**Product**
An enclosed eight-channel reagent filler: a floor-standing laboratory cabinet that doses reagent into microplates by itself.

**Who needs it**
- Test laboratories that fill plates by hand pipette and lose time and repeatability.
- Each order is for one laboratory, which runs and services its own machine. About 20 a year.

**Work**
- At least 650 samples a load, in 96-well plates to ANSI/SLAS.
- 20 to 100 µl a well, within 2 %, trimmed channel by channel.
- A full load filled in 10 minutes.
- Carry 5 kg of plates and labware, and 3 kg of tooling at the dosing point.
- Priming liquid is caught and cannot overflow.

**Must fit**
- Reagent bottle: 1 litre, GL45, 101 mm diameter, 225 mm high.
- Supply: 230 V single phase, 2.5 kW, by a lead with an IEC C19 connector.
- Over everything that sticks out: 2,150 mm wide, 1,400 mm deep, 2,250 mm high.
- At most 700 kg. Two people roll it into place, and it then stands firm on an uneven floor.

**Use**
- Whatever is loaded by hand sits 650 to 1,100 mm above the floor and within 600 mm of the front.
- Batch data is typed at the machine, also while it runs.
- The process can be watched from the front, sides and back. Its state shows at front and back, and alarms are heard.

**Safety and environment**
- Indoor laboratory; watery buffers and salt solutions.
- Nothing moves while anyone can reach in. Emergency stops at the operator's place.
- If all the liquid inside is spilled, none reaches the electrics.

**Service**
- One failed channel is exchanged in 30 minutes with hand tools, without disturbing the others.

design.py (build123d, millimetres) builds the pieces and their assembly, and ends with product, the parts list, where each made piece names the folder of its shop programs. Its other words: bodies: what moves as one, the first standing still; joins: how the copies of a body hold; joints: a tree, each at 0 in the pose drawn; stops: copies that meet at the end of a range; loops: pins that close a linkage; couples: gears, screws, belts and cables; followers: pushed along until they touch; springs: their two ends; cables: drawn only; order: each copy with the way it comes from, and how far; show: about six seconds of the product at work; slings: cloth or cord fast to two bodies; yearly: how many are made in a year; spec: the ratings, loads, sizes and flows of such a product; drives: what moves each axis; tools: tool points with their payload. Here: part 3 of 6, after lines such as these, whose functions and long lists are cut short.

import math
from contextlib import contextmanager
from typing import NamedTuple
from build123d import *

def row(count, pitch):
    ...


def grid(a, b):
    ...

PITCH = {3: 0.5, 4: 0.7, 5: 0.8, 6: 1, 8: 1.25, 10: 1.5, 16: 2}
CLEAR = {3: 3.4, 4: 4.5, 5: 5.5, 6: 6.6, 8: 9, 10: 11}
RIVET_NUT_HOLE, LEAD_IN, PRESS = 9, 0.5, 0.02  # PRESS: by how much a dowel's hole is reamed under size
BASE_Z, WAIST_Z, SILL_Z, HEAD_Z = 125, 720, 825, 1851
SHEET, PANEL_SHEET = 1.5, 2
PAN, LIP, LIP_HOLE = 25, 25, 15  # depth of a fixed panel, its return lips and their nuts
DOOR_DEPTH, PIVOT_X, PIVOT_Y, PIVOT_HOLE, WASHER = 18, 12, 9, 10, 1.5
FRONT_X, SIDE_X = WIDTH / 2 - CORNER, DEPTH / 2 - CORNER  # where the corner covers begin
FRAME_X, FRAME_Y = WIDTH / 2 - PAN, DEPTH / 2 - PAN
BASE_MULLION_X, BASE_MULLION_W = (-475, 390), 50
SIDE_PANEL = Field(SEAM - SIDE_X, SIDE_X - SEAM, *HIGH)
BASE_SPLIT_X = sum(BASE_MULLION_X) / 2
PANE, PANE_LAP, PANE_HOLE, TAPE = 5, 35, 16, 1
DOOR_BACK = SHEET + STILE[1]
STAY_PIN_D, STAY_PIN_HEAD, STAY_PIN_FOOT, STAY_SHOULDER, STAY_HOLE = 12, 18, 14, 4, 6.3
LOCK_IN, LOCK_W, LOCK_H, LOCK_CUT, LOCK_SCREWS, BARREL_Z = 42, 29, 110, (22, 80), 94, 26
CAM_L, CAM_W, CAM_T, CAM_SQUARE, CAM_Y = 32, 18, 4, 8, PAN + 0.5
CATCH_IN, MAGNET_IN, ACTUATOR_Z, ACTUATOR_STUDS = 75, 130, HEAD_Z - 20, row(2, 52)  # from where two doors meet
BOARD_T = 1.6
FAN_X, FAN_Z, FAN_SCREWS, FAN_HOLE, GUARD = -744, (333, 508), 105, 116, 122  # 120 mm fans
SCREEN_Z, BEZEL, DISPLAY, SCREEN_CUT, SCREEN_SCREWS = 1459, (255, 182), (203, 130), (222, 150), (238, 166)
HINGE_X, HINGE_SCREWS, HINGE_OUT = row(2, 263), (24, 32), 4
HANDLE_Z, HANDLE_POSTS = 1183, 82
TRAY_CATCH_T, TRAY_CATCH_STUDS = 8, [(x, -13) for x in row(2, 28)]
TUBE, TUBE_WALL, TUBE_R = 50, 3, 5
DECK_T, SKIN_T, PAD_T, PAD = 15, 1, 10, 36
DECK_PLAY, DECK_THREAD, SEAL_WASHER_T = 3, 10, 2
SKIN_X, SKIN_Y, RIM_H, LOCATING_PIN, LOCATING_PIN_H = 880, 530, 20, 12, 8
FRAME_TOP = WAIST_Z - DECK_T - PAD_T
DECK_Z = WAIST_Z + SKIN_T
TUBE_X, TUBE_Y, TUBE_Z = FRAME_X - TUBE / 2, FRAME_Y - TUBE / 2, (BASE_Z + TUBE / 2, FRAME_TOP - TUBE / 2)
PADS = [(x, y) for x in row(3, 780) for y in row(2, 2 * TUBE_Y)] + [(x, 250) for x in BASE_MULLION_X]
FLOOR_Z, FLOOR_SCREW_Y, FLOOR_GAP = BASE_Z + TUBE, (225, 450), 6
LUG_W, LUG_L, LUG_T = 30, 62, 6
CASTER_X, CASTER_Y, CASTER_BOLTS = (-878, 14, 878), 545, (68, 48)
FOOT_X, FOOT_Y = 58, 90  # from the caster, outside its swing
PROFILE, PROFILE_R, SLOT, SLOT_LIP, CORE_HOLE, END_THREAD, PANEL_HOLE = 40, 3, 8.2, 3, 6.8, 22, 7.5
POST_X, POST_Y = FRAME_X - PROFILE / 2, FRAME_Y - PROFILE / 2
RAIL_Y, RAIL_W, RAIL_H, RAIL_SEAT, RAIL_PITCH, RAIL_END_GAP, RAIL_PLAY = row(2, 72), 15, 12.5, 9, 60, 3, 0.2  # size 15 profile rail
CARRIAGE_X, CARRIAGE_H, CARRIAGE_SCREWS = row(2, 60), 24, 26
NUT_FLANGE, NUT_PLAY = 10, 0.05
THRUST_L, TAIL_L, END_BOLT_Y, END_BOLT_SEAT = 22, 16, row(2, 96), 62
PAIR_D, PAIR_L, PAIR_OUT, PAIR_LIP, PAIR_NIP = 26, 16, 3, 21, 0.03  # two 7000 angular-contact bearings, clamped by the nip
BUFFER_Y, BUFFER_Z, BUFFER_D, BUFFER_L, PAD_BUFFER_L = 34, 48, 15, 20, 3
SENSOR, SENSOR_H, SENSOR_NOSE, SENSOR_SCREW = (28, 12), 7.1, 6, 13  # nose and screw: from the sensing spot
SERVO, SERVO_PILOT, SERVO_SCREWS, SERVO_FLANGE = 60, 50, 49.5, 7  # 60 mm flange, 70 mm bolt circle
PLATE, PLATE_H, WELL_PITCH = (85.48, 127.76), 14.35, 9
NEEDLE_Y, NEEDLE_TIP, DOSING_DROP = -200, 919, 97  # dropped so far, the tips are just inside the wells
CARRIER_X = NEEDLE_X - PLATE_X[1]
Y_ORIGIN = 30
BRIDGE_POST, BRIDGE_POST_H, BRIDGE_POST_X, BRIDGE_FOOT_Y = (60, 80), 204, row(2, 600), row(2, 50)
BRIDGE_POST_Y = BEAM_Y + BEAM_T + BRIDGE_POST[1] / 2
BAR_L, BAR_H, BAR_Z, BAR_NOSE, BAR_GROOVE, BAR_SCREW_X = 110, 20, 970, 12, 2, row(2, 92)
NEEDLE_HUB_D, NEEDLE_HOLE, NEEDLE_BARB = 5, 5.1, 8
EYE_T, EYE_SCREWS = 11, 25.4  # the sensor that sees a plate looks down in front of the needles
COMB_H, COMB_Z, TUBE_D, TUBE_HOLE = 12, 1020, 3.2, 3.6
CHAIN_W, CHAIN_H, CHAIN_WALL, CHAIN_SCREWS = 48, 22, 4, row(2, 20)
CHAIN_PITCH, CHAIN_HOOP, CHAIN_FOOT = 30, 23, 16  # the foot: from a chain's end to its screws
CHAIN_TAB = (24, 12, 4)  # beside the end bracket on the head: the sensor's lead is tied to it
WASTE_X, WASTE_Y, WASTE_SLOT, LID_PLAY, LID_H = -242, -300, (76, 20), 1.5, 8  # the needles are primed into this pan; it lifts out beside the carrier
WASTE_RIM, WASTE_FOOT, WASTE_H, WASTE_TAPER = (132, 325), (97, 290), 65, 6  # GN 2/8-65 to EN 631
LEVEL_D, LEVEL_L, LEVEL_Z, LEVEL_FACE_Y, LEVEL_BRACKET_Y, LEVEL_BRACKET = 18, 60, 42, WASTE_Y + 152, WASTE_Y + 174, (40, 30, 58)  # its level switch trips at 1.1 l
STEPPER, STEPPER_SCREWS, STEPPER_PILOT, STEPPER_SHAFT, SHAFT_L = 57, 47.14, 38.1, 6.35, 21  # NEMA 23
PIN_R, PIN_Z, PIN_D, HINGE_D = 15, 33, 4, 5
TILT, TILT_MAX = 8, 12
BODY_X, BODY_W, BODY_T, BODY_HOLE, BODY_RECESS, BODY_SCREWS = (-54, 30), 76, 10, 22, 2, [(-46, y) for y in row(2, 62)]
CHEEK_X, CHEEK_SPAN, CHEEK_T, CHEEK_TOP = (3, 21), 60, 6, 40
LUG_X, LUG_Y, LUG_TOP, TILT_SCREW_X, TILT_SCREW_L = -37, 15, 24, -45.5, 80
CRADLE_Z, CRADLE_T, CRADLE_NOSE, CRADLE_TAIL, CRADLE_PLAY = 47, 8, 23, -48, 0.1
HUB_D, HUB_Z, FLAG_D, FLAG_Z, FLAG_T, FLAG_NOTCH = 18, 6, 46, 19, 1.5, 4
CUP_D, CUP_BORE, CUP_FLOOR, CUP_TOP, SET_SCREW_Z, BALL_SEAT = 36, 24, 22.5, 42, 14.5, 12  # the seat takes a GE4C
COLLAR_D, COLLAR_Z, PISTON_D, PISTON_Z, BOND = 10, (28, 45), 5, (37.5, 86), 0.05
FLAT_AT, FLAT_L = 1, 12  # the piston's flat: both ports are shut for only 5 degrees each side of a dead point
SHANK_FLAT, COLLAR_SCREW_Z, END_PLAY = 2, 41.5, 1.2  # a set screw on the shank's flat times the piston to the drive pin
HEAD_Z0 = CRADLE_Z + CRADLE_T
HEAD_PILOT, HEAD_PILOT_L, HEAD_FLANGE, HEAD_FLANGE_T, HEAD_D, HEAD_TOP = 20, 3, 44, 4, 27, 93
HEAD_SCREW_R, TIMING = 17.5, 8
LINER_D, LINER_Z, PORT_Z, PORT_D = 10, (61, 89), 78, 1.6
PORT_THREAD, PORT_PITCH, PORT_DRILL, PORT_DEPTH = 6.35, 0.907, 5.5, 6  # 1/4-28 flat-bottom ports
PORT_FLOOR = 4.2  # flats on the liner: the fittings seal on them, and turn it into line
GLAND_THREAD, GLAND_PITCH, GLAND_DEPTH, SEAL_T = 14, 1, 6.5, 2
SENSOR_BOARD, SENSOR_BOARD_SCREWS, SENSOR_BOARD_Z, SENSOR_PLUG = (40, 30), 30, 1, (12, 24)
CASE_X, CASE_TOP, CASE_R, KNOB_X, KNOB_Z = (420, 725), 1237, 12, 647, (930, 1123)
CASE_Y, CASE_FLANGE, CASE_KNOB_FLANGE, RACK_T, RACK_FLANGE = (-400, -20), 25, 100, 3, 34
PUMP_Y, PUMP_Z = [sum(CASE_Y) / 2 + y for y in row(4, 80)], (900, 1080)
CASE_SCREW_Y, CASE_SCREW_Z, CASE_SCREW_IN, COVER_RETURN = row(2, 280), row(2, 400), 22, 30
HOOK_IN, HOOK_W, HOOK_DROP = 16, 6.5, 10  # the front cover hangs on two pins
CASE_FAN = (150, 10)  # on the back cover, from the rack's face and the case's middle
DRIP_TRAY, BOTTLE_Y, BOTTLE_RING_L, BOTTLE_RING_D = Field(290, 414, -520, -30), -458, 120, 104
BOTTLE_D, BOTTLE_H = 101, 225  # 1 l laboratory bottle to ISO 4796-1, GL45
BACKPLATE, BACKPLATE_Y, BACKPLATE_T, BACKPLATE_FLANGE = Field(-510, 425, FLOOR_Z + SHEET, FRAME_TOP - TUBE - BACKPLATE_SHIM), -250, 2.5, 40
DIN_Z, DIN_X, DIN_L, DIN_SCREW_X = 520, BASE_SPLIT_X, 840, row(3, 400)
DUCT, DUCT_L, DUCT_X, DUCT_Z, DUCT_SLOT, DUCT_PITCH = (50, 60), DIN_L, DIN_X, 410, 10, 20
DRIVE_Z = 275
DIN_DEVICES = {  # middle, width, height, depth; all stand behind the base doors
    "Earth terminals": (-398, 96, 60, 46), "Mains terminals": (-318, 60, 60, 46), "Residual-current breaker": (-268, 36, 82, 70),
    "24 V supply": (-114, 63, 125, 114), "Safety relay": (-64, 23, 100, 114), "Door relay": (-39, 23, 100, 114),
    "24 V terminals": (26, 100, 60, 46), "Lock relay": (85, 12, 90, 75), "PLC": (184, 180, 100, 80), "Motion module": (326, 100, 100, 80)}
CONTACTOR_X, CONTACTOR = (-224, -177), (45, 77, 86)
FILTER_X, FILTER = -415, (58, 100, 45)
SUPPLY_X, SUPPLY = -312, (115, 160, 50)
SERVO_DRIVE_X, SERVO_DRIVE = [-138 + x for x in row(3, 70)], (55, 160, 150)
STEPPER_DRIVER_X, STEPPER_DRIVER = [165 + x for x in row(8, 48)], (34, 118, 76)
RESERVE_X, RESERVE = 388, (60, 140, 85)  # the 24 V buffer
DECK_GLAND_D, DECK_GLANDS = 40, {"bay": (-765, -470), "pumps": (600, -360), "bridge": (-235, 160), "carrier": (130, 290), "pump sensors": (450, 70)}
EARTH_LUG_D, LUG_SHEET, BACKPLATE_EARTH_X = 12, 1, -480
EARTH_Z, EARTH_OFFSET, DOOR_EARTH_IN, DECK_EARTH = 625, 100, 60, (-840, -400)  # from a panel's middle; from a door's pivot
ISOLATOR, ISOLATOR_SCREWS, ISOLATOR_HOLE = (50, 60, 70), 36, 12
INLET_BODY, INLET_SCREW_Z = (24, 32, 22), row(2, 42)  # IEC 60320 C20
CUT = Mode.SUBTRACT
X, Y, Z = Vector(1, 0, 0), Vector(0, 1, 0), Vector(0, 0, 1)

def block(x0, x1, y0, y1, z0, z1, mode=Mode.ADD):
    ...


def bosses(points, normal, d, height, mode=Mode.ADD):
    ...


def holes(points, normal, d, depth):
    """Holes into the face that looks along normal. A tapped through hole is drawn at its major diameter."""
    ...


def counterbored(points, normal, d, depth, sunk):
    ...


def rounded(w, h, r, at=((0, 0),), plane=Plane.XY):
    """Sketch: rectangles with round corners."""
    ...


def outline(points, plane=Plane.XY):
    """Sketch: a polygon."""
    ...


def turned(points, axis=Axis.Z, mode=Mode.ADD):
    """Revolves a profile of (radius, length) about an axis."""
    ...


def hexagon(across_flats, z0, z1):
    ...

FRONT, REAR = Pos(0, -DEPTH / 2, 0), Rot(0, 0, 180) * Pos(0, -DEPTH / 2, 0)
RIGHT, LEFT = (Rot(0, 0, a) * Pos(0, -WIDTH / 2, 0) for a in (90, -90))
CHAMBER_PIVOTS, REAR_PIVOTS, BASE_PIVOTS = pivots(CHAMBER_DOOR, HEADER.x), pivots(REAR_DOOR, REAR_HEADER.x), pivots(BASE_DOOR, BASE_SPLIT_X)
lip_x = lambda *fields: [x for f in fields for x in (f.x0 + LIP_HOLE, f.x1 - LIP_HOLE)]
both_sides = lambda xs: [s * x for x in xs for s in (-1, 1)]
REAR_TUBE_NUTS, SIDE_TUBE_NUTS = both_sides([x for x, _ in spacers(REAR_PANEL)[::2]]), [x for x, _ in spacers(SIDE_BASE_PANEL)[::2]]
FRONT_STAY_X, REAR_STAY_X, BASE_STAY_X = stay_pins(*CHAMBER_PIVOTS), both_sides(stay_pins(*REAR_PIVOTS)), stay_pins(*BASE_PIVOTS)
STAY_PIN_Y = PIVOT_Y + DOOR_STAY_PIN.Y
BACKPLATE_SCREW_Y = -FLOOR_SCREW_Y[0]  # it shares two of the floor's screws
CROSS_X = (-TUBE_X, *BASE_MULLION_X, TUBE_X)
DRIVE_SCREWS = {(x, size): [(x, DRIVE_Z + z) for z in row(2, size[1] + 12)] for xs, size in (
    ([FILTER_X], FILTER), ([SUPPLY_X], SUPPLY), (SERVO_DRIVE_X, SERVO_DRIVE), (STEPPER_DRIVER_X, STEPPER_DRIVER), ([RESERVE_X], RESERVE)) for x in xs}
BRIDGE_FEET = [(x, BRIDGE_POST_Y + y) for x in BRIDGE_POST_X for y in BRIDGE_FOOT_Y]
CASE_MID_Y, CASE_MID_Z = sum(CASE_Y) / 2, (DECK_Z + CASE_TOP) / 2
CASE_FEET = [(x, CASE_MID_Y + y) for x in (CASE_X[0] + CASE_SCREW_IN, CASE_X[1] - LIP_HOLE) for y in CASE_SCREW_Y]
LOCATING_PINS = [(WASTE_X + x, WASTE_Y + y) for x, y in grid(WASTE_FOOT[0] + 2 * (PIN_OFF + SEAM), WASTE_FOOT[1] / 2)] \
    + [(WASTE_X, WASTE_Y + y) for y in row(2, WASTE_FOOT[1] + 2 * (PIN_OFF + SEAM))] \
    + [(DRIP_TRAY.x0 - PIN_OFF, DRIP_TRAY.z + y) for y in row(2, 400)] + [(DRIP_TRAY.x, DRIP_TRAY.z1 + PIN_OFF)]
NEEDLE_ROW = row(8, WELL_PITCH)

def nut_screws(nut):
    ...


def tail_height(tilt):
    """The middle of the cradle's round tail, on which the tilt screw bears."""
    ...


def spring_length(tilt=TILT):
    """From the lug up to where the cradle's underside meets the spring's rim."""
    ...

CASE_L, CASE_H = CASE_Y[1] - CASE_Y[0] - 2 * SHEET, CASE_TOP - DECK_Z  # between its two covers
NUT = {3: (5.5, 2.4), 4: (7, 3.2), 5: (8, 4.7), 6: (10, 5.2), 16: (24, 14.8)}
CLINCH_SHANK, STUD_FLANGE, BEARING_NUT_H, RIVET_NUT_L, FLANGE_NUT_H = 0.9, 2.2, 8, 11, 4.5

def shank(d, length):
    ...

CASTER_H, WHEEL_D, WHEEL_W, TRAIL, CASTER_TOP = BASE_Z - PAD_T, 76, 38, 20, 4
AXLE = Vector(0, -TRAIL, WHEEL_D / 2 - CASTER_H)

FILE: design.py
def make_lock_body():
    with BuildPart() as lock:
        with BuildSketch() as face:
            Rectangle(LOCK_W, LOCK_H)
            fillet(face.vertices().group_by(Axis.Y)[0], 13)
            fillet(face.vertices().group_by(Axis.Y)[-1], 4)
        extrude(amount=5)
        extrude(rounded(LOCK_CUT[0] - 0.6, LOCK_CUT[1] - 0.6, 2), -20)
        extrude(rounded(21, 100, 10, plane=Plane.XY.offset(5)), -0.6, mode=CUT)
        extrude(rounded(18, 48, 3, [(0, -4)], Plane.XY.offset(4)), 2)  # the folded lever
        bosses([(0, -40, 4)], Z, 17, 2.5)  # its release button
        holes([(0, BARREL_Z, 7)], Z, 14.1, 27)
        holes([(0, BARREL_Z, 7)], Z, 18.2, 4)
        holes([(0, y, 0) for y in row(2, LOCK_SCREWS)], -Z, 3, 4.2)
    return lock.part


def make_lock_barrel():
    with BuildPart() as barrel:
        turned([(0, -CAM_Y), (8, -CAM_Y), (8, -20.1), (7, -20.1), (7, 3.1), (9, 3.1), (9, 7), (0, 7)])
        block(-CAM_SQUARE / 2, CAM_SQUARE / 2, -CAM_SQUARE / 2, CAM_SQUARE / 2, -CAM_Y - CAM_T, -CAM_Y)
        holes([(0, 0, -CAM_Y - CAM_T)], -Z, 5, 10)
        block(-1, 1, -4, 4, 3, 7, CUT)
    return barrel.part


CATCH_W, ACTUATOR_T, ACTUATOR_FLANGE = 60, 17, 5


def make_door_catch():
    """Hangs under the head rail, or stands turned over on the front sill rail, keyed in its slot; y from the wall's face."""
    with BuildPart() as catch:
        block(-CATCH_W / 2, CATCH_W / 2, DOOR_BACK + ACTUATOR_T + 2, PAN + PROFILE, -32, 0)
        block(-15, 15, DOOR_BACK + ACTUATOR_T, PAN + PROFILE, -32, -8)
        block(-CATCH_W / 2, CATCH_W / 2, PAN + PROFILE / 2 - 4, PAN + PROFILE / 2 + 4, 0, 2)
        holes([(0, PAN + PROFILE / 2, 2)], Z, 6, 16)
    return catch.part


def make_door_actuator():
    """The coded armature that the catch senses and holds; z from the back of the door's cross tube."""
    with BuildPart() as actuator:
        extrude(rounded(72, 22, 3), ACTUATOR_FLANGE)
        block(-15, 15, -11, 11, 0, ACTUATOR_T)
        holes([(x, 0, 0) for x in ACTUATOR_STUDS], -Z, CLEAR[6], ACTUATOR_FLANGE)
        holes([(x, 0, 0) for x in ACTUATOR_STUDS], -Z, 15, 2.5)
    return actuator.part


def make_door_magnet():
    """Stands on the sill rail, keyed in its slot, and stops the door's lower corner; y from the wall's face."""
    with BuildPart() as magnet:
        block(-20, 20, PAN, PAN + PROFILE - 4, 0, 18)
        block(-20, 20, DOOR_BACK, PAN, 4, 18)
        block(-20, 20, PAN + PROFILE / 2 - 4, PAN + PROFILE / 2 + 4, -2, 0)
        holes([(0, PAN + PROFILE / 2, -2)], -Z, 6, 16)
    return magnet.part


def make_stay_pin():
    neck, head = STAY_PIN_FOOT + STAY_SHOULDER, STAY_PIN_HEAD / 2
    with BuildPart() as pin:
        turned([(0, 0), (12, 0), (12, STAY_PIN_FOOT), (STAY_PIN_D / 2, STAY_PIN_FOOT), (STAY_PIN_D / 2, neck), (head, neck), (head, neck + 2), (0, neck + 2)])
        holes([(0, 0, 0)], -Z, 6, 12)
    return pin.part


def make_fan():
    with BuildPart() as fan:  # the rotor is drawn fast to the housing
        extrude(rounded(120, 120, 6), 38)
        holes([(x, y, 38) for x, y in grid(FAN_SCREWS, FAN_SCREWS)], Z, CLEAR[4], 38)
        holes([(0, 0, 38)], Z, FAN_HOLE, 38)
        bosses([(0, 0, 0)], Z, 50, 34)
        with Locations((0, 0, 1.5)):
            for angle in (0, 90):
                Box(118, 5, 3, rotation=(0, 0, angle))
        with Locations((0, 0, 20)):
            with PolarLocations(38, 7):
                Box(32, 42, 1.5, rotation=(32, 0, 0))
    return fan.part


def make_fan_guard():
    with BuildPart() as guard:
        extrude(rounded(GUARD, GUARD, 4), 10)
        with BuildSketch():
            for outer in range(57, 12, -7):
                Circle(outer)
                Circle(outer - 3, mode=CUT)
            for angle in (45, 135):
                Rectangle(130, 4, rotation=angle, mode=CUT)
        extrude(amount=10, mode=CUT)
        holes([(0, 0, 0)], -Z, FAN_HOLE, 7)
        holes([(x, y, 0) for x, y in grid(FAN_SCREWS, FAN_SCREWS)], -Z, 4, 8)
    return guard.part


BUZZER_BACK, BUTTON_THREAD, BUTTON_STEM, BUTTON_BACK, CONTACT_BLOCK = 42, 16, 24, 50, (40, 30)  # IEC 60947-5-1


def make_button(head):
    """A 22 mm panel device: "push", "stop" or "buzzer"."""
    front = {"push": [(15, 0), (15, 7), (13, 9), (11.5, 9), (11.5, 11), (10, 12.5), (0, 13)],
             "stop": [(15, 0), (15, 8), (10, 9), (10, 17), (20, 19), (20, 26), (15, 31), (0, 33)],
             "buzzer": [(15, 0), (15, 9), (12, 13), (4, 14), (4, 11), (0, 11)]}[head]
    with BuildPart() as button:
        back = BUZZER_BACK if head == "buzzer" else BUTTON_STEM
        turned([(0, -back), (10, -back), (10, -BUTTON_THREAD), (11, -BUTTON_THREAD), (11, 0), *front])
    return button.part


def make_contact_block():
    with BuildPart() as contacts:
        extrude(rounded(*CONTACT_BLOCK, 2, plane=Plane.XY.offset(-BUTTON_BACK)), BUTTON_BACK - BUTTON_THREAD)
        holes([(0, 0, -BUTTON_THREAD)], Z, 20, BUTTON_STEM - BUTTON_THREAD)
    return contacts.part


def make_screen_housing():
    with BuildPart() as housing:
        extrude(rounded(*BEZEL, 8), 6)
        extrude(rounded(SCREEN_CUT[0] - 2, SCREEN_CUT[1] - 2, 3), -38)
        extrude(rounded(BEZEL[0] - 12, BEZEL[1] - 12, 3, plane=Plane.XY.offset(6)), -1, mode=CUT)
        extrude(rounded(*DISPLAY, 1, plane=Plane.XY.offset(6)), -4, mode=CUT)
        holes([(x, y, 0) for x, y in grid(*SCREEN_SCREWS)], -Z, 3, 4)
    return housing.part


def make_screen_foil():
    with BuildPart() as foil:
        extrude(rounded(BEZEL[0] - 12, BEZEL[1] - 12, 3, plane=Plane.XY.offset(5)), 0.8)
        extrude(rounded(*DISPLAY, 1, plane=Plane.XY.offset(5)), 0.8, mode=CUT)
    return foil.part


def make_screen_glass():
    with BuildPart() as glass:
        extrude(rounded(*DISPLAY, 1, plane=Plane.XY.offset(2)), 3)
    return glass.part


HINGE_LEAF = 2.5


def make_hinge_leaf(moving):
    """About its pin, which lies along x; the fixed leaf carries the pin."""
    up, face = (1 if moving else -1), -HINGE_OUT
    with BuildPart() as leaf:
        extrude(rounded(40, 20, 3, [(0, up * 14.2)], Plane.XY.offset(face)), HINGE_LEAF)
        for x0, x1 in ([(-6.8, 6.8)] if moving else [(-20, -7), (7, 20)]):
            bosses([(x0, 0, 0)], X, 7.8, x1 - x0)
            block(x0, x1, *sorted((up, up * 8)), face, face + HINGE_LEAF)
        bosses([(-7, 0, 0)], X, 4.1 if moving else 4, 14, CUT if moving else Mode.ADD)
        holes([(x, up * HINGE_SCREWS[1] / 2, face + HINGE_LEAF) for x in row(2, HINGE_SCREWS[0])], Z, CLEAR[4], HINGE_LEAF)
    return leaf.part


HANDLE_OUT = 22


def make_handle_post():
    with BuildPart() as post:
        turned([(0, 0), (6, 0), (6, HANDLE_OUT + 6), (4.5, HANDLE_OUT + 7.5), (0, HANDLE_OUT + 7.5)])
        holes([(0, 0, 0)], -Z, 4, 10)
        holes([(6, 0, HANDLE_OUT)], X, 6, 9)
    return post.part


def make_handle_grip():
    half = HANDLE_POSTS / 2
    with BuildPart() as grip:
        turned([(0, -half - 3), (3, -half - 3), (3, 6 - half), (7, 6 - half), (7, half - 6), (3, half - 6), (3, half + 3), (0, half + 3)], Axis.X)
    return grip.part


def make_keyboard():
    with BuildPart() as keyboard:
        extrude(rounded(285, 110, 5), 12)
        with Locations((0, 0, 13)):
            with GridLocations(19, 19, 14, 5):
                Box(15, 15, 3)
    return keyboard.part


def make_tray_catch():
    """y downward from the top edge of the tray's opening."""
    with BuildPart() as catch:
        block(-25, 25, -24, 16, 0, TRAY_CATCH_T)
        holes([(x, y, 0) for x, y in TRAY_CATCH_STUDS], -Z, CLEAR[6], TRAY_CATCH_T)
        holes([(x, y, 0) for x, y in TRAY_CATCH_STUDS], -Z, 15, 2.5)
    return catch.part


def make_ceiling_lamp():
    """Bolted to the side of a roof beam; z away from it."""
    with BuildPart() as lamp:
        extrude(rounded(28, 32, 8, [(0, 16)], Plane.YZ), SIDE_X, both=True)
        holes([(x, 0, 0) for x in lip_x(SIDE_PANEL)], -Z, 6, 14)
    return lamp.part


# ---------------------------------------------------------------- Bought: slides

def rail_section(play, plane):
    half = [(7.5 + play, 0), (7.5 + play, 4), (5.5 + play, 6), (5.5 + play, 8), (7.5 + play, 10), (7.5 + play, RAIL_H + play)]
    return outline([*half, *[(-y, z) for y, z in half[::-1]]], plane)


RAIL_SCREW_SEAT = 7.2


def make_profile_rail(slide):
    with BuildPart() as rail:
        extrude(rail_section(0, Plane.YZ.offset(RAIL_END_GAP)), slide.rail, dir=X)
        counterbored([(x, 0, RAIL_H) for x in slide.rail_holes], Z, 4, RAIL_H, RAIL_H - RAIL_SCREW_SEAT)
    return rail.part


def make_rail_carriage():
    with BuildPart() as carriage:
        block(-20, 20, -17, 17, 4.5, CARRIAGE_H)
        block(-28.4, 28.4, -16.5, 16.5, 4.5, CARRIAGE_H - 1)  # end caps with wipers
        extrude(rail_section(0.03, Plane.YZ), 30, both=True, mode=CUT)
        holes([(x, y, CARRIAGE_H) for x, y in grid(CARRIAGE_SCREWS, CARRIAGE_SCREWS)], Z, 4, 6)
    return carriage.part


PAIR_X = -THRUST_L - PAIR_OUT  # the outer face of the bearing pair
TAIL_BEARING_IN = 1.5  # leaves it room to float


def make_ball_screw(slide):
    r, tail, shoulder = slide.nut.screw / 2, slide.inner + TAIL_BEARING_IN, PAIR_X - BEARING_NUT_H
    end = shoulder - 17  # into the coupling
    with BuildPart() as screw:
        turned([(0, end), (4, end), (4, shoulder), (5, shoulder), (5, PAIR_X + PAIR_L), (r, PAIR_X + PAIR_L), (r, tail - 2),
                (5.5, tail - 2), (5.5, tail), (4, tail), (4, tail + 9), (0, tail + 9)], Axis.X)
    return screw.part


def make_ball_nut(nut):
    """x = 0 is the face of the flange that bears on the saddle."""
    with BuildPart() as body:
        bosses([(0, 0, 0)], -X, nut.flange, NUT_FLANGE)
        block(-NUT_FLANGE, 0, -nut.flange, nut.flange, -nut.flats / 2, nut.flats / 2, Mode.INTERSECT)
        bosses([(0, 0, 0)], X, nut.body, nut.length - NUT_FLANGE)
        holes([(-NUT_FLANGE, 0, 0)], -X, nut.screw + 0.1, nut.length)
        holes([(-NUT_FLANGE, y, z) for y, z in nut_screws(nut)], -X, CLEAR[nut.thread], NUT_FLANGE)
    return body.part

def make_buffer():
    with BuildPart() as buffer:
        turned([*shank(4, 10), (BUFFER_D / 2, 0), (BUFFER_D / 2, BUFFER_L - 3), (BUFFER_D / 2 - 2, BUFFER_L), (0, BUFFER_L)])
    return buffer.part


def make_tail_buffer():
    with BuildPart() as buffer:
        bosses([(0, 0, 0)], -Z, 12, PAD_BUFFER_L)
    return buffer.part


SERVO_L, BRAKE_SERVO_L = 115, 125


def motor_body(size, flange, screws, hole, length):
    """A square motor behind z = 0, with its corners relieved for the screws."""
    extrude(rounded(size, size, 4), -length)
    holes([(x, y, 0) for x, y in grid(screws, screws)], Z, hole, flange)
    extrude(rounded(24, 24, 5, grid(screws + 12, screws + 12), Plane.XY.offset(-flange)), flange - length, mode=CUT)


def make_servo(length):
    with BuildPart() as servo:
        motor_body(SERVO, SERVO_FLANGE, SERVO_SCREWS, CLEAR[5], length - 25)
        bosses([(0, 0, 25 - length)], -Z, 56, 25)  # encoder cap
        bosses([(0, 0, 0)], Z, SERVO_PILOT, 3)
        block(24, 42, -10, 10, 35 - length, 57 - length)  # power plug
        block(24, 40, -9, 9, 3 - length, 21 - length)  # encoder plug
        holes([(0, 0, 3)], Z, 14.1, 18)
        holes([(0, 0, -15)], Z, 32.6, 55)
    return servo.part


def make_servo_rotor():
    with BuildPart() as rotor:
        turned([(0, -69.9), (16, -69.9), (16, -15.1), (7, -15.1), (7, 29.5), (6.5, 30), (0, 30)])
    return rotor.part


def make_coupling():
    with BuildPart() as coupling:
        turned([(4, 0), (16, 0), (16, 12), (14, 12), (14, 23), (16, 23), (16, 35), (7, 35), (7, 16), (4, 16)])
        for z in (6, 29):
            holes([(16, 11, z)], X, 5.5, 12)  # clamp screws
    return coupling.part


def make_proximity_sensor():
    """About its sensing spot."""
    with BuildPart() as sensor:
        extrude(rounded(*SENSOR, 1, [(SENSOR[0] / 2 - SENSOR_NOSE, 0)]), SENSOR_H)
        holes([(SENSOR_SCREW, 0, SENSOR_H)], Z, CLEAR[3], SENSOR_H)
    return sensor.part


def make_plate_sensor():
    with BuildPart() as sensor:
        extrude(rounded(31, 20, 2), EYE_T)
        holes([(x, 0, EYE_T) for x in row(2, EYE_SCREWS)], Z, CLEAR[3], EYE_T)
        bosses([(0, -10, EYE_T / 2)], -Y, 8, 1)
    return sensor.part


def hairpin(inner, outer, fixed, moving):
    with BuildSketch(Plane.XZ) as sketch:
        with BuildLine():
            for z, length in ((-1, fixed), (1, moving)):
                Polyline((0, z * outer), (-length, z * outer), (-length, z * inner), (0, z * inner))
            for r in (outer, inner):
                ThreePointArc((0, -r), (r, 0), (0, r))
        make_face()
    return sketch.sketch


def make_drag_chain(radius, fixed, moving):
    """About its bow, which bulges toward +x; the fixed run lies at -z."""
    outer, inner, fixed, moving = radius + CHAIN_H / 2, radius - CHAIN_H / 2, fixed - 2 * CHAIN_FOOT, moving - 2 * CHAIN_FOOT
    band, room = hairpin(inner, inner + 2, fixed, moving), hairpin(inner + CHAIN_WALL, outer - CHAIN_WALL, fixed, moving)
    links = round(math.pi * radius / CHAIN_PITCH)
    with BuildPart() as chain:
        with BuildSketch(Plane.XZ):
            for length, way in ((fixed, -1), (moving, 1)):
                with Locations(*[(CHAIN_HOOP / 2 + x - length, way * radius) for x in range(0, int(length) - CHAIN_HOOP, CHAIN_PITCH)]):
                    Rectangle(CHAIN_HOOP, CHAIN_H)
            with PolarLocations(inner, links, 90 / links - 90, 180):
                Rectangle(CHAIN_H - 1, CHAIN_HOOP - 3, align=(Align.MIN, Align.CENTER))
        extrude(amount=CHAIN_W / 2, both=True)
        extrude(room, CHAIN_W / 2 - CHAIN_WALL, both=True, mode=CUT)
        extrude(band, CHAIN_W / 2, both=True)
    return chain.part


def make_chain_end(tab=False):
    with BuildPart() as end:
        Box(2 * CHAIN_FOOT, CHAIN_W, CHAIN_H)
        Box(2 * CHAIN_FOOT, CHAIN_W - 2 * CHAIN_WALL, CHAIN_H - 2 * CHAIN_WALL, mode=CUT)
        holes([(0, y, CHAIN_H / 2) for y in CHAIN_SCREWS], Z, 4, CHAIN_H)
        if tab:
            with Locations((0, -CHAIN_W / 2, -CHAIN_H / 2)):
                Box(*CHAIN_TAB, align=(Align.CENTER, Align.MAX, Align.MIN))
    return end.part


# ---------------------------------------------------------------- Bought: pumps and liquid

def make_stepper():
    with BuildPart() as stepper:
        motor_body(STEPPER, 5, STEPPER_SCREWS, 5, 56)
        bosses([(0, 0, 0)], Z, STEPPER_PILOT, 1.6)
        block(24, 35, -9, 9, -54, -44)  # plug
        holes([(0, 0, 1.6)], Z, STEPPER_SHAFT + 0.1, 12)
        holes([(0, 0, -10)], Z, 38.4, 36)
    return stepper.part


SHAFT_FLAT = 2.7


def make_stepper_rotor():
    with BuildPart() as rotor:
        turned([(0, -45.9), (19, -45.9), (19, -10.1), (STEPPER_SHAFT / 2, -10.1), (STEPPER_SHAFT / 2, SHAFT_L - 0.6), (2.6, SHAFT_L), (0, SHAFT_L)])
        block(SHAFT_FLAT, 4, -4, 4, 6, SHAFT_L, CUT)
    return rotor.part


def make_ball_seat():
    with BuildPart() as seat:
        Cylinder(BALL_SEAT / 2, 3)
        Sphere(4.02, mode=CUT)
    return seat.part


def make_drive_ball():
    with BuildPart() as ball:
        Sphere(4)
        Box(9, 9, 5, mode=Mode.INTERSECT)
        Cylinder(PIN_D / 2, 5, mode=CUT)
    return ball.part


def make_piston():
    with BuildPart() as piston:
        bosses([(0, 0, PISTON_Z[0])], Z, PISTON_D, PISTON_Z[1] - PISTON_Z[0])
        block(-3, 3, -3, -FLAT_AT, PISTON_Z[1] - FLAT_L, PISTON_Z[1], CUT)  # the flat that opens the ports in turn
        block(-3, 3, -3, -SHANK_FLAT, PISTON_Z[0], COLLAR_Z[1], CUT)
    return piston.part


def make_liner():
    with BuildPart() as liner:
        bosses([(0, 0, LINER_Z[0])], Z, LINER_D, LINER_Z[1] - LINER_Z[0])
        holes([(0, 0, LINER_Z[0])], -Z, PISTON_D + 0.004, PISTON_Z[1] + END_PLAY - LINER_Z[0])
        holes([(LINER_D / 2, 0, PORT_Z)], X, PORT_D, LINER_D)
        for x in (PORT_FLOOR, -LINER_D / 2):
            block(x, x + LINER_D / 2 - PORT_FLOOR, -LINER_D / 2, LINER_D / 2, PORT_Z - PORT_DRILL, LINER_Z[1], CUT)
    return liner.part


def make_lip_seal():
    with BuildPart() as seal:
        turned([(2.8, 0), (6.4, 0), (6.4, SEAL_T), (PISTON_D / 2, SEAL_T), (PISTON_D / 2, SEAL_T - 0.5), (2.8, SEAL_T - 1)])
    return seal.part


FITTING_L, STRAINER_L, FITTING_NOSE, FITTING_THREAD, TUBE_GRIP = 19, 27, 4, 7, 4


def make_fitting(length, d):
    """z from the floor of the port."""
    head = FITTING_NOSE + FITTING_THREAD
    with BuildPart() as fitting:
        turned([(PORT_D / 2, 0), (2.6, 0), (2.6, FITTING_NOSE), (PORT_THREAD / 2, FITTING_NOSE), (PORT_THREAD / 2, head), (d / 2, head), (d / 2, length),
                (TUBE_D / 2, length), (TUBE_D / 2, length - TUBE_GRIP), (PORT_D / 2, length - TUBE_GRIP)])
    return fitting.part


SLOT_SENSOR_H = 11


def make_slot_sensor():
    with BuildPart() as sensor:
        block(-3, 3, -7, 7, 0, SLOT_SENSOR_H)
        block(-3, 3, -2.5, 2.5, 3, SLOT_SENSOR_H, CUT)
    return sensor.part


def make_needle():
    """z from the underside of the bar, against which its collar bears; the tube is pushed over the barb."""
    tip, hub, top = NEEDLE_TIP - BAR_Z + BAR_H / 2, NEEDLE_HUB_D / 2, BAR_H + NEEDLE_BARB
    with BuildPart() as needle:
        turned([(0, tip), (0.6, tip), (0.6, -7), (2, -3), (3.5, -3), (3.5, 0), (hub, 0), (hub, BAR_H - LEAD_IN), (hub - LEAD_IN, BAR_H),
                (0.9, BAR_H), (0.9, top - 3), (1.1, top - 3), (0.7, top), (0, top)])
        holes([(0, 0, top)], Z, 0.8, top - tip)
    return needle.part


def make_microplate():
    with BuildPart() as plate:
        extrude(rounded(*PLATE, 3.2), 2.5)
        extrude(rounded(PLATE[0] - 3, PLATE[1] - 3, 2), PLATE_H)
        holes([(x, y, PLATE_H) for x in NEEDLE_ROW for y in row(12, WELL_PITCH)], Z, 6.8, 10.9)
    return plate.part


def make_bottle():
    r = BOTTLE_D / 2
    with BuildPart() as bottle:
        turned([(0, 0), (r - 4, 0), (r, 4), (r, 150), (22.5, 196), (22.5, BOTTLE_H), (17, BOTTLE_H), (17, 194), (r - 3, 148), (r - 3, 4), (0, 4)])
    return bottle.part


CAP_PORTS = [(11 * math.cos(math.radians(a)), 11 * math.sin(math.radians(a))) for a in row(8, 45)]


def make_bottle_cap():
    with BuildPart() as cap:
        turned([(0, 0), (22.5, 0), (22.5, -18), (27, -18), (27, 4), (0, 4)])
        holes([(x, y, 4) for x, y in [(0, 0), *CAP_PORTS]], Z, TUBE_HOLE, 4)
    return cap.part


def make_waste_pan():
    (w, length), wall = WASTE_FOOT, 2
    with BuildPart() as vessel:
        extrude(rounded(w, length, 18), WASTE_H - wall, taper=-WASTE_TAPER)
        extrude(rounded(*WASTE_RIM, 12, plane=Plane.XY.offset(WASTE_H - wall)), wall)
        extrude(rounded(w - 2 * wall, length - 2 * wall, 16, plane=Plane.XY.offset(wall)), WASTE_H, taper=-WASTE_TAPER, mode=CUT)
    return vessel.part


def make_level_switch():
    with BuildPart() as switch:
        bosses([(0, 0, 0)], Z, LEVEL_D, LEVEL_L)
    return switch.part


# ---------------------------------------------------------------- Bought: electrics; z out of the backplate, y upward

DIN_H = 7.5


def make_din_rail():
    half = [(12.5, 1), (12.5, DIN_H), (17.5, DIN_H), (17.5, DIN_H - 1), (13.5, DIN_H - 1), (13.5, 0)]
    with BuildPart() as rail:  # EN 60715, 35 x 7.5
        extrude(outline([*half, *[(-y, z) for y, z in half[::-1]]], Plane.YZ), DIN_L / 2, both=True)
        holes([(x, 0, 1) for x in DIN_SCREW_X], Z, CLEAR[4], 1)
    return rail.part


def make_din_device(w, h, d):
    """A housing with a terminal shoulder above and below, clipped round the rail."""
    with BuildPart() as device:
        block(-w / 2, w / 2, -h / 2, h / 2, 4, d - 16)
        block(-w / 2, w / 2, 14 - h / 2, h / 2 - 14, d - 16, d)
        block(-w / 2, w / 2, -17.5, 17.5, DIN_H - 1, DIN_H, CUT)
        block(-w / 2, w / 2, -16.9, 16.9, 4, DIN_H, CUT)
        holes([(x, y, d - 16) for x in row(min(int(w // 11), 8), w / min(int(w // 11), 8)) for y in row(2, h - 14)], Z, 5, 4)
    return device.part


DRIVE_TAB = 3


def make_drive(w, h, d):
    """A unit with a screw tab above and below, fins at its side and plugs at its front."""
    with BuildPart() as drive:
        block(-w / 2, w / 2, -h / 2, h / 2, 0, d - 10)
        block(-w / 2, w / 2, -h / 2 - 12, h / 2 + 12, 0, DRIVE_TAB)
        holes([(0, y, DRIVE_TAB) for y in row(2, h + 12)], Z, CLEAR[4], DRIVE_TAB)
        for y in row(3, h / 3):
            block(-7, 7, y - h / 8, y + h / 8, d - 10, d)
        for z in range(10, d - 20, 14):
            block(w / 2 - 6, w / 2, -h / 2, h / 2, z, z + 7, CUT)
    return drive.part


def make_duct():
    (h, d), count = DUCT, DUCT_L // DUCT_PITCH
    with BuildPart() as duct:
        block(-DUCT_L / 2, DUCT_L / 2, -h / 2, h / 2, 0, d)
        block(-DUCT_L / 2, DUCT_L / 2, 1.5 - h / 2, h / 2 - 1.5, 1.5, d - 1.5, CUT)
        with Locations((0, 0, d / 2)):
            with GridLocations(DUCT_PITCH, 0, count - 1, 1):
                Box(DUCT_SLOT, h, d - 12, mode=CUT)
    return duct.part


def make_duct_tape():
    with BuildPart() as tape:
        block(-DUCT_L / 2, DUCT_L / 2, -DUCT[0] / 3, DUCT[0] / 3, 0, TAPE)
    return tape.part


DECK_GLAND_THREAD, DECK_GLAND_NUT = 24, (46, 7)


def make_deck_gland():
    """It stands higher than the tray's rim."""
    r, bore = DECK_GLAND_D / 2, 32
    with BuildPart() as gland:  # without the insert that seals round each cable
        turned([(0, -DECK_GLAND_THREAD), (r, -DECK_GLAND_THREAD), (r, 0), (r + 2, 0), (r + 2, 26), (r - 2, 30), (0, 30)])
        hexagon(DECK_GLAND_NUT[0], 0, 6)
        hexagon(DECK_GLAND_NUT[0], 12, 24)
        holes([(0, 0, 30)], Z, bore, 30 + DECK_GLAND_THREAD)
    return gland.part


ISOLATOR_PLATE = 4


def make_isolator():
    """Behind the panel; z from the panel's back, outward."""
    w, h, depth = ISOLATOR
    with BuildPart() as switch:
        extrude(rounded(w, h, 3), -depth)
        holes([(x, y, 0) for x, y in grid(ISOLATOR_SCREWS, ISOLATOR_SCREWS)], Z, 4, 10)
    return switch.part


def make_isolator_handle():
    with BuildPart() as handle:  # its knob is drawn fast, in the on position
        extrude(rounded(65, 65, 4), ISOLATOR_PLATE)
        bosses([(0, 0, 0)], Z, 40, 14)
        extrude(rounded(12, 52, 4, plane=Plane.XY.offset(14)), 20)
        bosses([(0, 0, 0)], -Z, 6, SHEET)
        holes([(6, 17, 24)], X, 8, 12)  # for a padlock
        holes([(x, y, ISOLATOR_PLATE) for x, y in grid(ISOLATOR_SCREWS, ISOLATOR_SCREWS)], Z, CLEAR[4], ISOLATOR_PLATE)
    return handle.part


INLET_FLANGE = 3


def make_mains_inlet():
    """IEC 60320 C20; z from the panel toward the cord."""
    w, length, depth = INLET_BODY
    with BuildPart() as inlet:
        extrude(rounded(w, length, 2), -depth)
        extrude(rounded(30, 53, 4), INLET_FLANGE)
        holes([(0, y, INLET_FLANGE) for y in INLET_SCREW_Z], Z, CLEAR[3], INLET_FLANGE)
        extrude(rounded(21, 29, 3, plane=Plane.XY.offset(INLET_FLANGE)), -20, mode=CUT)
        extrude(rounded(2, 5, 0.4, [(4, -6.5), (4, 6.5), (-4, 0)], Plane.XY.offset(INLET_FLANGE - 20)), 15)
    return inlet.part


# ---------------------------------------------------------------- Places, in the order of assembly

places, bodies = {}, {"frame": []}
joins, joints, stops, loops, couples, followers, springs, slings, drives, earthed = ([] for _ in range(10))
order = [[]]  # the steps of the product, and of the groups that are open
HERE = Location()
OVER = Rot(0, 180, 0)  # turns a left door into a right one


def on(point, normal, x_dir=None):
    """A place at that point, with its z along normal."""
    return Plane(point, x_dir or (Y if abs(normal.X) > 0.9 else X), normal).location


def spot(frame, *point):
    return [round(v, 4) for v in (frame * Pos(*point)).position]


def heading(frame, way):
    return [round(v, 6) + 0.0 for v in (frame * Pos(way)).position - frame.position]


def put(name, place, body="frame"):
    places.setdefault(name, []).append(place)
    bodies.setdefault(body, []).append(copy := f"{name}-{len(places[name])}")
    return copy


def step(names, frame, way, travel, then=()):
    """then: further moves, until the way out is open."""
    route = {"path": [heading(frame, move) for move in (way * travel, *then)]} if then else {"from": heading(frame, way), "travel": travel}
    order[-1].append({"put": list(names), **route})


def fit(name, frame, place, way, travel, body="frame", to=(), by=None, then=()):
    """One copy, which comes from way, and is joined to others."""
    step([copy := put(name, frame * place, body)], frame, way, travel, then)
    joins.extend([copy, other, by] for other in to)
    return copy


def fasten(name, frame, points, normal, body="frame", to=(), by=None, travel=None, then=()):
    """Screws, nuts or studs, which come along their axis."""
    names = [put(name, frame * on(p, normal), body) for p in points]
    length = name.rpartition("x")[2]
    step(names, frame, normal, travel or (int(length) + 2 if length.isdigit() else 12), then)
    joins.extend([copy, other, by] for copy in names for other in to)
    return names


def clinch(d, frame, points, outward, sheet, lipped=False, body="frame"):
    """Clinch nuts, pressed in from behind the face that looks outward."""
    for side in (-1, 1):
        if nuts := [Vector(p) - outward * SHEET for p in points if math.copysign(1, p[0]) == side]:
            fasten(f"Clinch nut M{d}", frame, nuts, -outward, body, [sheet], "press", 3, [X * (-side * LIP)] * lipped)


def stick(name, frame, place, way, ground, body="frame"):
    """A piece on its foam tape."""
    tape = fit(f"{name} tape", frame, place, way, 30, body, [ground], "glue")
    fit(name, frame, place * Pos(0, 0, TAPE), way, 30, body, [tape], "glue")


def earth(frame, point, sheet, body="frame"):
    """A stud of its own on a face that looks along y, with the lug of its earth wire."""
    fasten("Earth stud", frame, [point], Y, body, [sheet], "weld")
    fasten("Earth lug", frame, [lug := Vector(point) + Y * STUD_FLANGE], Y, body, travel=16)
    fasten("Lock nut M6", frame, [lug + Y * LUG_SHEET], Y, body, travel=16)
    earthed.append((body, (frame * Pos(lug + Y * (LUG_SHEET / 2) - Z * (EARTH_LUG_D / 2))).position))


@contextmanager
def group(name, frame, way, travel, then=()):
    """What is built aside, and then put in as one."""
    order.append([])
    yield
    steps = order.pop()
    steps[0] = {"put": steps[0]["put"]}
    order[-1].append({"group": name, "steps": steps})
    step(["@" + name], frame, way, travel, then)


def joint(name, kind, carrier, body, frame, at, axis, **words):
    joints.append({"name": name, "type": kind, "on": carrier, "moves": body, "at": spot(frame, *at), "axis": heading(frame, axis), **words})


catches, pins = {}, {}  # by wall and place along it


def build_base():
    weld = lambda name, place, way, to: fit(name, HERE, place, way, 80, to=to, by="weld")
    walls = ((-TUBE_Y, "Front"), (TUBE_Y, "Rear"))
    low = [weld("Front base rail", Pos(0, -TUBE_Y, TUBE_Z[0]), Z, [])]
    about = lambda turned: Rot(0, 0, 180 * turned)
    cross = lambda z, over, to: [weld("End rail" if abs(x) == TUBE_X else "Cross rail", Pos(x, 0, z) * about(x == TUBE_X * (-1 if over else 1)) * (OVER if over else HERE), Z, to) for x in CROSS_X]
    sleepers = cross(TUBE_Z[0], False, low)
    low.append(weld("Rear base rail", Pos(0, TUBE_Y, TUBE_Z[0]) * about(True), Y, sleepers))
    legs = [[weld("Leg", Pos(x, y, FLOOR_Z), Z, [rail]) for x in CROSS_X] for rail, (y, _) in zip(low, walls)]
    high = [weld(f"{wall} base rail", Pos(0, y, TUBE_Z[1]) * about(y > 0), Z, under) for under, (y, wall) in zip(legs, walls)]
    bearers = cross(TUBE_Z[1], True, high)
    for x, y in PADS:
        weld("Deck pad", Pos(x, y, FRAME_TOP), Z, [high[y > 0] if abs(y) == TUBE_Y else bearers[CROSS_X.index(x)]])
    for x in BASE_MULLION_X:
        weld("Base mullion", FRONT * Pos(x, PAN / 2, BASE_Z), -Y, [low[0], high[0]])
    weld("Lock strike", FRONT * on((BASE_SPLIT_X, PAN, sum(TUBE_Z) / 2), -Y), -Y, [low[0], high[0]])
    for x in BASE_PIVOTS:
        weld("Pivot lug", FRONT * Pos(x, PIVOT_Y, BASE_Z - LUG_T), -Z, low[:1])
    corners = [(x, side, -1 if x > FRONT_X else 1) for side in (-1, 1) for x in CASTER_X]
    for x, side, inward in corners:
        weld("Caster plate", on((x, side * CASTER_Y, BASE_Z - PAD_T / 2), Z * (-side * inward), X * inward), -Z, [low[side > 0]])
    for x, side, inward in corners:  # the casters swivel and roll; they are drawn fast, as the cabinet stands on its feet
        top = Pos(x, side * CASTER_Y, CASTER_H) * about(side < 0)
        step([put("Caster fork", top), put("Caster wheel", top * Pos(AXLE))], HERE, -Z, 30)
        fasten("Cap screw M8x12", top, [(a, b, -CASTER_TOP) for a, b in grid(*CASTER_BOLTS)], -Z)
    for k, (x, side, inward) in enumerate(corners):
        foot = Pos(x + inward * FOOT_X, side * (CASTER_Y - FOOT_Y), 0)
        with group(f"foot {k + 1}", HERE, -Z, 45):
            step([put("Foot stem", foot), put("Foot pad", foot)], HERE, Z, 0)
            fit("Nut M16", foot, Pos(0, 0, CASTER_H - NUT[16][1]), Z, 60)
    earth(HERE, (BASE_MULLION_X[0], TUBE - FRAME_Y, EARTH_Z), legs[0][1])
    for x, sleeper, bearer in zip(CROSS_X, sleepers, bearers):
        fasten("Rivet nut", HERE, [(x, y, FLOOR_Z) for y in both_sides(FLOOR_SCREW_Y)], Z, to=[sleeper], by="crimp")
        if x in BASE_MULLION_X:
            fasten("Rivet nut", HERE, [(x, BACKPLATE_SCREW_Y, FRAME_TOP - TUBE)], -Z, to=[bearer], by="crimp")
    for wall, xs, rails in ((REAR, REAR_TUBE_NUTS, (low[1], high[1])), (LEFT, SIDE_TUBE_NUTS, (sleepers[0], bearers[0])), (RIGHT, SIDE_TUBE_NUTS, (sleepers[-1], bearers[-1]))):
        for rail, z in zip(rails, TUBE_Z):
            fasten("Rivet nut", wall, [(x, PAN, z) for x in xs], -Y, to=[rail], by="crimp")
    pins.update({("base", x): fit("Stay pin", FRONT, Pos(x, STAY_PIN_Y, FLOOR_Z), Z, 10) for x in BASE_STAY_X})
    fasten("Flange screw M6x60", FRONT, [(x, STAY_PIN_Y, BASE_Z) for x in BASE_STAY_X], -Z)


PLATE_FACE = on((0, BACKPLATE_Y, 0), -Y)  # x to the right, y upward, z toward the base doors


def build_electrics():
    for side, place in ((1, Pos(0, 0, FLOOR_Z)), (-1, Pos(0, 0, BACKPLATE.z0) * Rot(180, 0, 0))):
        fit("Floor", HERE, place, Z, 3, then=[Y * (-2 * TUBE * side), X * (-2 * FRAME_X)])
    with group("backplate", HERE, -X, 1400):
        plate = fit("Backplate", HERE, Pos(0, BACKPLATE_Y, 0) * BACKPLATE.middle, Y, 0)
        rail = fit("Mounting rail", PLATE_FACE, Pos(DIN_X, DIN_Z), Z, 20)
        fasten("Button screw M4x6", PLATE_FACE, [(DIN_X + x, DIN_Z, 1) for x in DIN_SCREW_X], Z)
        stick("Cable duct", PLATE_FACE, Pos(DUCT_X, DUCT_Z), Z, plate)
        for name, xs in (("Mains filter", [FILTER_X]), ("48 V supply", [SUPPLY_X]), ("Servo drive", SERVO_DRIVE_X), ("Stepper driver", STEPPER_DRIVER_X), ("24 V buffer", [RESERVE_X])):
            step([put(name, PLATE_FACE * Pos(x, DRIVE_Z)) for x in xs], PLATE_FACE, Z, 20)
        fasten("Cap screw M4x8", PLATE_FACE, [(x, z, DRIVE_TAB) for screws in DRIVE_SCREWS.values() for x, z in screws], Z)
        fit("Earth lug", PLATE_FACE, Pos(BACKPLATE_EARTH_X, DRIVE_Z), Z, 10)
        fasten("Flange screw M6x12", PLATE_FACE, [(BACKPLATE_EARTH_X, DRIVE_Z, LUG_SHEET)], Z)
    fasten("Flange screw M6x16", HERE, [(x, BACKPLATE_SCREW_Y, BACKPLATE.z0 + BACKPLATE_T) for x in BASE_MULLION_X], Z)
    for half in (CROSS_X[:2], CROSS_X[2:]):
        fasten("Flange screw M6x12", HERE, [(x, y, BACKPLATE.z0) for x in half for y in both_sides(FLOOR_SCREW_Y) if y != BACKPLATE_SCREW_Y or x not in BASE_MULLION_X], Z)
    step([put("Packing washer", Pos(x, BACKPLATE_SCREW_Y, BACKPLATE.z1)) for x in BASE_MULLION_X], HERE, X, TUBE)
    fasten("Flange screw M6x16", HERE, [(x, BACKPLATE_SCREW_Y, BACKPLATE.z1 - BACKPLATE_T) for x in BASE_MULLION_X], -Z)
    for name, x in [("Contactor", x) for x in CONTACTOR_X] + [(name, size[0]) for name, size in DIN_DEVICES.items()]:
        fit(name, PLATE_FACE, Pos(x, DIN_Z), Z, 20, to=[rail], by="snap")


def build_deck():
    under, posts, bracket = WAIST_Z - DECK_T, grid(2 * POST_X, 2 * POST_Y), Pos(WASTE_X, LEVEL_BRACKET_Y, DECK_Z)
    with group("deck", HERE, Z, 50):
        fit("Deck", HERE, Pos(0, 0, under), Z, 0)
        with group("deck tray", HERE, Z, 20):
            skin = fit("Deck skin", HERE, Pos(0, 0, WAIST_Z), Z, 0)
            for end in (X, -X):
                fit("Deck skin end", HERE, on(end * (SKIN_X - SKIN_T / 2) + Z * WAIST_Z, X), end, 10, to=[skin], by="weld")
            fit("Level bracket", bracket, HERE, Z, 20, to=[skin], by="weld")
        fasten("Locating pin", HERE, [(x, y, DECK_Z) for x, y in LOCATING_PINS], Z)
        step([put("Post" if x * y > 0 else "Mirrored post", Pos(x, y, WAIST_Z) * Rot(0, 0, 180 * (x < 0))) for x, y in posts], HERE, Z, 20)
        step([put("Bridge post", Pos(x, BRIDGE_POST_Y, DECK_Z)) for x in BRIDGE_POST_X], HERE, Z, 20)
        fasten("Button screw M8x35", HERE, [(x, y, under) for x, y in posts + BRIDGE_FEET], -Z)
        fasten("Earth lug", HERE, [(*DECK_EARTH, under)], -Z)
        fasten("Flange screw M6x12", HERE, [(*DECK_EARTH, under - LUG_SHEET)], -Z)
        fasten("Cable gland", HERE, [(x, y, DECK_Z) for x, y in DECK_GLANDS.values()], Z, travel=30)
        fasten("Gland nut", HERE, [(x, y, under) for x, y in DECK_GLANDS.values()], -Z)
    seats = [Vector(x, y, DECK_Z if abs(y) < SKIN_Y else WAIST_Z) for x, y in PADS]
    fasten("Sealing washer", HERE, seats, Z)
    fasten("Flange screw M10x25", HERE, [p + Z * SEAL_WASHER_T for p in seats], Z)
    level = on((WASTE_X, LEVEL_FACE_Y, DECK_Z + LEVEL_Z), Y)
    fit("Level switch", HERE, level, Y, LEVEL_L)
    for way, y in ((-Y, 0), (Y, PANEL_SHEET)):
        fasten("Switch nut", bracket, [(0, y, LEVEL_Z)], way, travel=45)


def fit_waste_pan():
    """It goes in as the operator brings it: through the left doorway, over the sill, and straight down between its pins."""
    waste = Pos(WASTE_X, WASTE_Y, DECK_Z)
    with group("waste pan", HERE, Z, 130, [Y * -55, X * 120, Y * -500]):
        vessel = fit("Waste pan", waste, HERE, Z, 0, to=["Deck skin-1"], by="rests")
        fit("Waste lid", waste, on(Z * (WASTE_H + SKIN_T), Y), Z, 15, to=[vessel], by="rests")


PUMPS = [on((CASE_X[0], y, z), -X, -Z) for z in PUMP_Z for y in PUMP_Y]
TILTED = Pos(PIN_R, 0, PIN_Z) * Rot(0, TILT, 0) * Pos(-PIN_R, 0, -PIN_Z)
SENSOR_BOARD_PLACE = on((BODY_X[1], 0, SENSOR_BOARD_Z), X, Y)
SLOT_SENSOR_Y = FLAG_Z + FLAG_T / 2 - SENSOR_BOARD_Z


def build_pump_head(name, tilted, cradle_body, piston_body):
    fit("Pump head", tilted, HERE, Z, 0, cradle_body)
    step([put("Liner", tilted, cradle_body), piston := put("Piston", tilted, piston_body)], tilted, -Z, 45)
    fit("Lip seal", tilted, Pos(0, 0, LINER_Z[0] - SEAL_T), -Z, 30, cradle_body)
    fit("Seal nut", tilted, HERE, -Z, 30, cradle_body)
    for fitting, side in (("Outlet fitting", -X), ("Inlet strainer", X)):
        fit(fitting, tilted, on(side * PORT_FLOOR + Z * PORT_Z, side), side, 12, cradle_body)
    cradle = fit("Pump cradle", tilted, HERE, -Z, 30, cradle_body)
    fasten("Cap screw M3x10", tilted, [(0, y, HEAD_Z0 + HEAD_FLANGE_T) for y in row(2, 2 * HEAD_SCREW_R)], Z, cradle_body)
    with group(f"{name} collar", tilted, -Z, 25):  # the pin is pressed in first, so that no force goes through the ceramic
        collar = fit("Piston collar", tilted, HERE, Z, 0, piston_body, [piston], "glue")
        fit("Drive pin", tilted, on((0, 0, PIN_Z), X), X, 12, piston_body, [collar], "press")
    fasten("Set screw M3x3", tilted, [(0, -SHANK_FLAT - 3, COLLAR_SCREW_Z)], -Y, piston_body)
    return cradle


def build_pump(name, pump):
    """Built and run on the bench, then screwed into the rack from the front."""
    shaft, cradle_body, piston_body, ball_body, screw_body = (f"{name} {part}" for part in ("cup", "cradle", "piston", "ball", "screw"))
    tilted, pin_centre, board_place = pump * TILTED, (PIN_R, 0, PIN_Z), pump * SENSOR_BOARD_PLACE
    seat_z, to_go = tail_height(TILT) + CRADLE_T / 2, tail_height(TILT_MAX) - tail_height(TILT)
    with group(name, pump, Z, 65):
        body = fit("Pump body", pump, HERE, Z, 0)
        step(by := [put("Pump stepper", pump * Rot(0, 0, 180)), put("Pump stepper rotor", pump, shaft)], pump, -Z, 40)
        fasten("Cap screw M4x14", pump, [(x, y, -5) for x, y in grid(STEPPER_SCREWS, STEPPER_SCREWS)], -Z)
        with group(f"{name} drive", pump, Z, 45):
            cup = fit("Drive cup", pump, HERE, Z, 0, shaft)
            step([race := put("Ball seat", pump * on(pin_centre, X), shaft), put("Drive ball", tilted * on(pin_centre, X), ball_body)], pump, X, 12)
            joins.append([race, cup, "glue"])
        fasten("Set screw M4x6", pump, [(SHAFT_FLAT + 6, 0, SET_SCREW_Z)], X, shaft, travel=26)
        with group(f"{name} head", tilted, -X, 6, [Z.rotate(Axis.Y, -TILT) * 45]):  # lowered beside its place, then the pin is slid into the ball
            cradle = build_pump_head(name, tilted, cradle_body, piston_body)
        for side in (Y, -Y):
            fit("Dowel 5x10", pump, on(Vector(pin_centre) + side * (CHEEK_SPAN / 2 - 10), side), side, 12, to=[body], by="press")
        with group(f"{name} spring", pump, -X, 20):
            sleeve = fit("Stop sleeve", pump, Pos(TILT_SCREW_X, 0, LUG_TOP), Z, 0)
            spring = fit("Tilt spring", pump, Pos(TILT_SCREW_X, 0, LUG_TOP), Z, 30)
        screw = fit("Tilt screw", pump, Pos(TILT_SCREW_X, 0, seat_z), Z, TILT_SCREW_L, screw_body)
        (stop_nut,) = fasten("Lock nut M5", pump, [(TILT_SCREW_X, 0, -to_go)], -Z, screw_body, travel=15)
        with group(f"{name} sensor", pump, X, 15):
            board = fit("Pump sensor board", board_place, HERE, Z, 0)
            fit("Slot sensor", board_place, on((0, SLOT_SENSOR_Y, 0), -Z), -Z, 10, to=[board], by="solder")
        fasten("Cap screw M3x6", board_place, [(x, BODY_T / 2 - SENSOR_BOARD_Z, BOARD_T) for x in row(2, SENSOR_BOARD_SCREWS)], Z)
    fasten("Cap screw M5x14", pump, [(x, y, BODY_T) for x, y in BODY_SCREWS], Z)

    turns = lambda tilt: round((tail_height(tilt) - tail_height(TILT)) / PITCH[5] * 360)
    joint(name, "hinge", "frame", shaft, pump, (0, 0, 0), Z)
    joint(f"{name} dose", "screw", "frame", screw_body, pump, (TILT_SCREW_X, 0, seat_z), Z, pitch=PITCH[5], range=[turns(0), turns(TILT_MAX)], holds_by=[screw, cradle])
    joint(f"{name} tilt", "hinge", "frame", cradle_body, pump, pin_centre, Y, range=[-TILT, TILT_MAX - TILT])
    stops.extend([{"joint": f"{name} dose", "at": turns(TILT_MAX), "between": [stop_nut, body]}, {"joint": f"{name} tilt", "at": -TILT, "between": [cradle, sleeve]}])
    joint(f"{name} piston", "turn-slide", cradle_body, piston_body, tilted, (0, 0, PIN_Z), Z)
    joint(f"{name} pin", "slide", piston_body, ball_body, tilted, pin_centre, X)
    loops.append({"between": [shaft, ball_body], "type": "ball", "at": spot(pump, *pin_centre), "axis": heading(pump, X)})
    followers.append({"joint": f"{name} tilt", "between": [cradle, screw], "toward": 1})
    springs.append({"copy": spring, "from": ["frame", spot(pump, TILT_SCREW_X, 0, LUG_TOP)], "to": [cradle_body, spot(pump, TILT_SCREW_X, 0, LUG_TOP + spring_length())]})
    drives.append({"joint": name, "by": by, "rated": 0.7, "peak": 1.0, "speed": 7200})  # the torque falls to half at full speed


BOTTLE = Pos(DRIP_TRAY.x, BOTTLE_Y, DECK_Z + SKIN_T)


def fit_fan(frame, point):
    """Blows inward, through a sheet whose outside looks along -y."""
    back = Vector(point) + Y * (SHEET + 38)
    fit("Fan guard", frame, on(point, -Y), -Y, 20)
    fit("Fan", frame, on(back, -Y), Y, 40)
    fasten("Button screw M4x45", frame, [back + Vector(x, 0, z) for x, z in grid(FAN_SCREWS, FAN_SCREWS)], Y)


CASE_FAN_FRAME = Pos(CASE_X[0] + CASE_FAN[0], CASE_Y[1], CASE_MID_Z + CASE_FAN[1]) * Rot(0, 0, 180)

def build_pump_cabinet():
    rack = Pos(CASE_X[0], CASE_MID_Y, CASE_MID_Z - SHEET / 2) * Rot(0, 0, -90)
    fit("Pump rack", HERE, rack, Z, 20)
    fasten("Button screw M5x12", HERE, [(x, y, DECK_Z + RACK_T) for x, y in CASE_FEET[:2]], Z)
    for k, pump in enumerate(PUMPS):
        build_pump(f"pump {k + 1}", pump)
    case = Pos(CASE_X[1], CASE_MID_Y, CASE_MID_Z) * Rot(0, 0, 90)
    with group("pump case", HERE, Z, 600):
        shell = fit("Pump case", case, HERE, Z, 0)
        clinch(6, case, [(-CASE_L / 2, CASE_X[1] - KNOB_X, z - CASE_MID_Z) for z in KNOB_Z], -X, shell)
        clinch(5, case, [(CASE_L / 2, LIP_HOLE, z) for z in CASE_SCREW_Z], X, shell)
    fasten("Button screw M5x10", HERE, [(x, y, DECK_Z + SHEET) for x, y in CASE_FEET[2:]], Z, travel=2 * RIM_H, then=[X * -2 * CASE_FLANGE])
    fasten("Button screw M5x8", HERE, [(x, y, CASE_TOP) for x, y in CASE_FEET[:2]], Z)
    back, front = Pos(CASE_X[0], CASE_Y[1] - SHEET, CASE_MID_Z), Pos(CASE_X[0], CASE_Y[0], CASE_MID_Z)
    with group("pump case back", HERE, Y, 45):
        fit("Pump case back", back, HERE, Y, 0)
        fit_fan(CASE_FAN_FRAME, (0, 0, 0))
    fasten("Button screw M5x8", back, [(x, SHEET, z) for x in (CASE_SCREW_IN, CASE_X[1] - CASE_X[0] - LIP_HOLE) for z in CASE_SCREW_Z], Y)
    fasten("Stay screw", front, [(0, HOOK_IN, z) for z in CASE_SCREW_Z], -X)
    fit("Pump case front", front, HERE, Z, HOOK_DROP, then=[Y * -40])
    fasten("Case knob", HERE, [(KNOB_X, CASE_Y[0], z) for z in KNOB_Z], -Y)
    with group("drip tray", HERE, Z, LOCATING_PIN_H + 2, [X * -130]):
        tray = fit("Drip tray", channel := on((DRIP_TRAY.x, DRIP_TRAY.z, DECK_Z), -Y), HERE, Y, 0, to=["Deck skin-1"], by="rests")
        for end in (Z, -Z):
            fit("Drip tray end", channel, Pos(end * (DRIP_TRAY.h - SKIN_T) / 2), end, 10, to=[tray], by="weld")
        fit("Bottle ring", BOTTLE, Pos(0, 0, RIM_H - SKIN_T - PANEL_SHEET), Z, 10, to=[tray], by="weld")
    with group("bottle", HERE, Z, 40):
        joins.append([fit("Reagent bottle", BOTTLE, HERE, Z, 0), tray, "rests"])
        fit("Bottle cap", BOTTLE, Pos(0, 0, BOTTLE_H), Z, 25)


Y_FRAME = on((CARRIER_X, Y_ORIGIN, DECK_Z), Z, -Y)
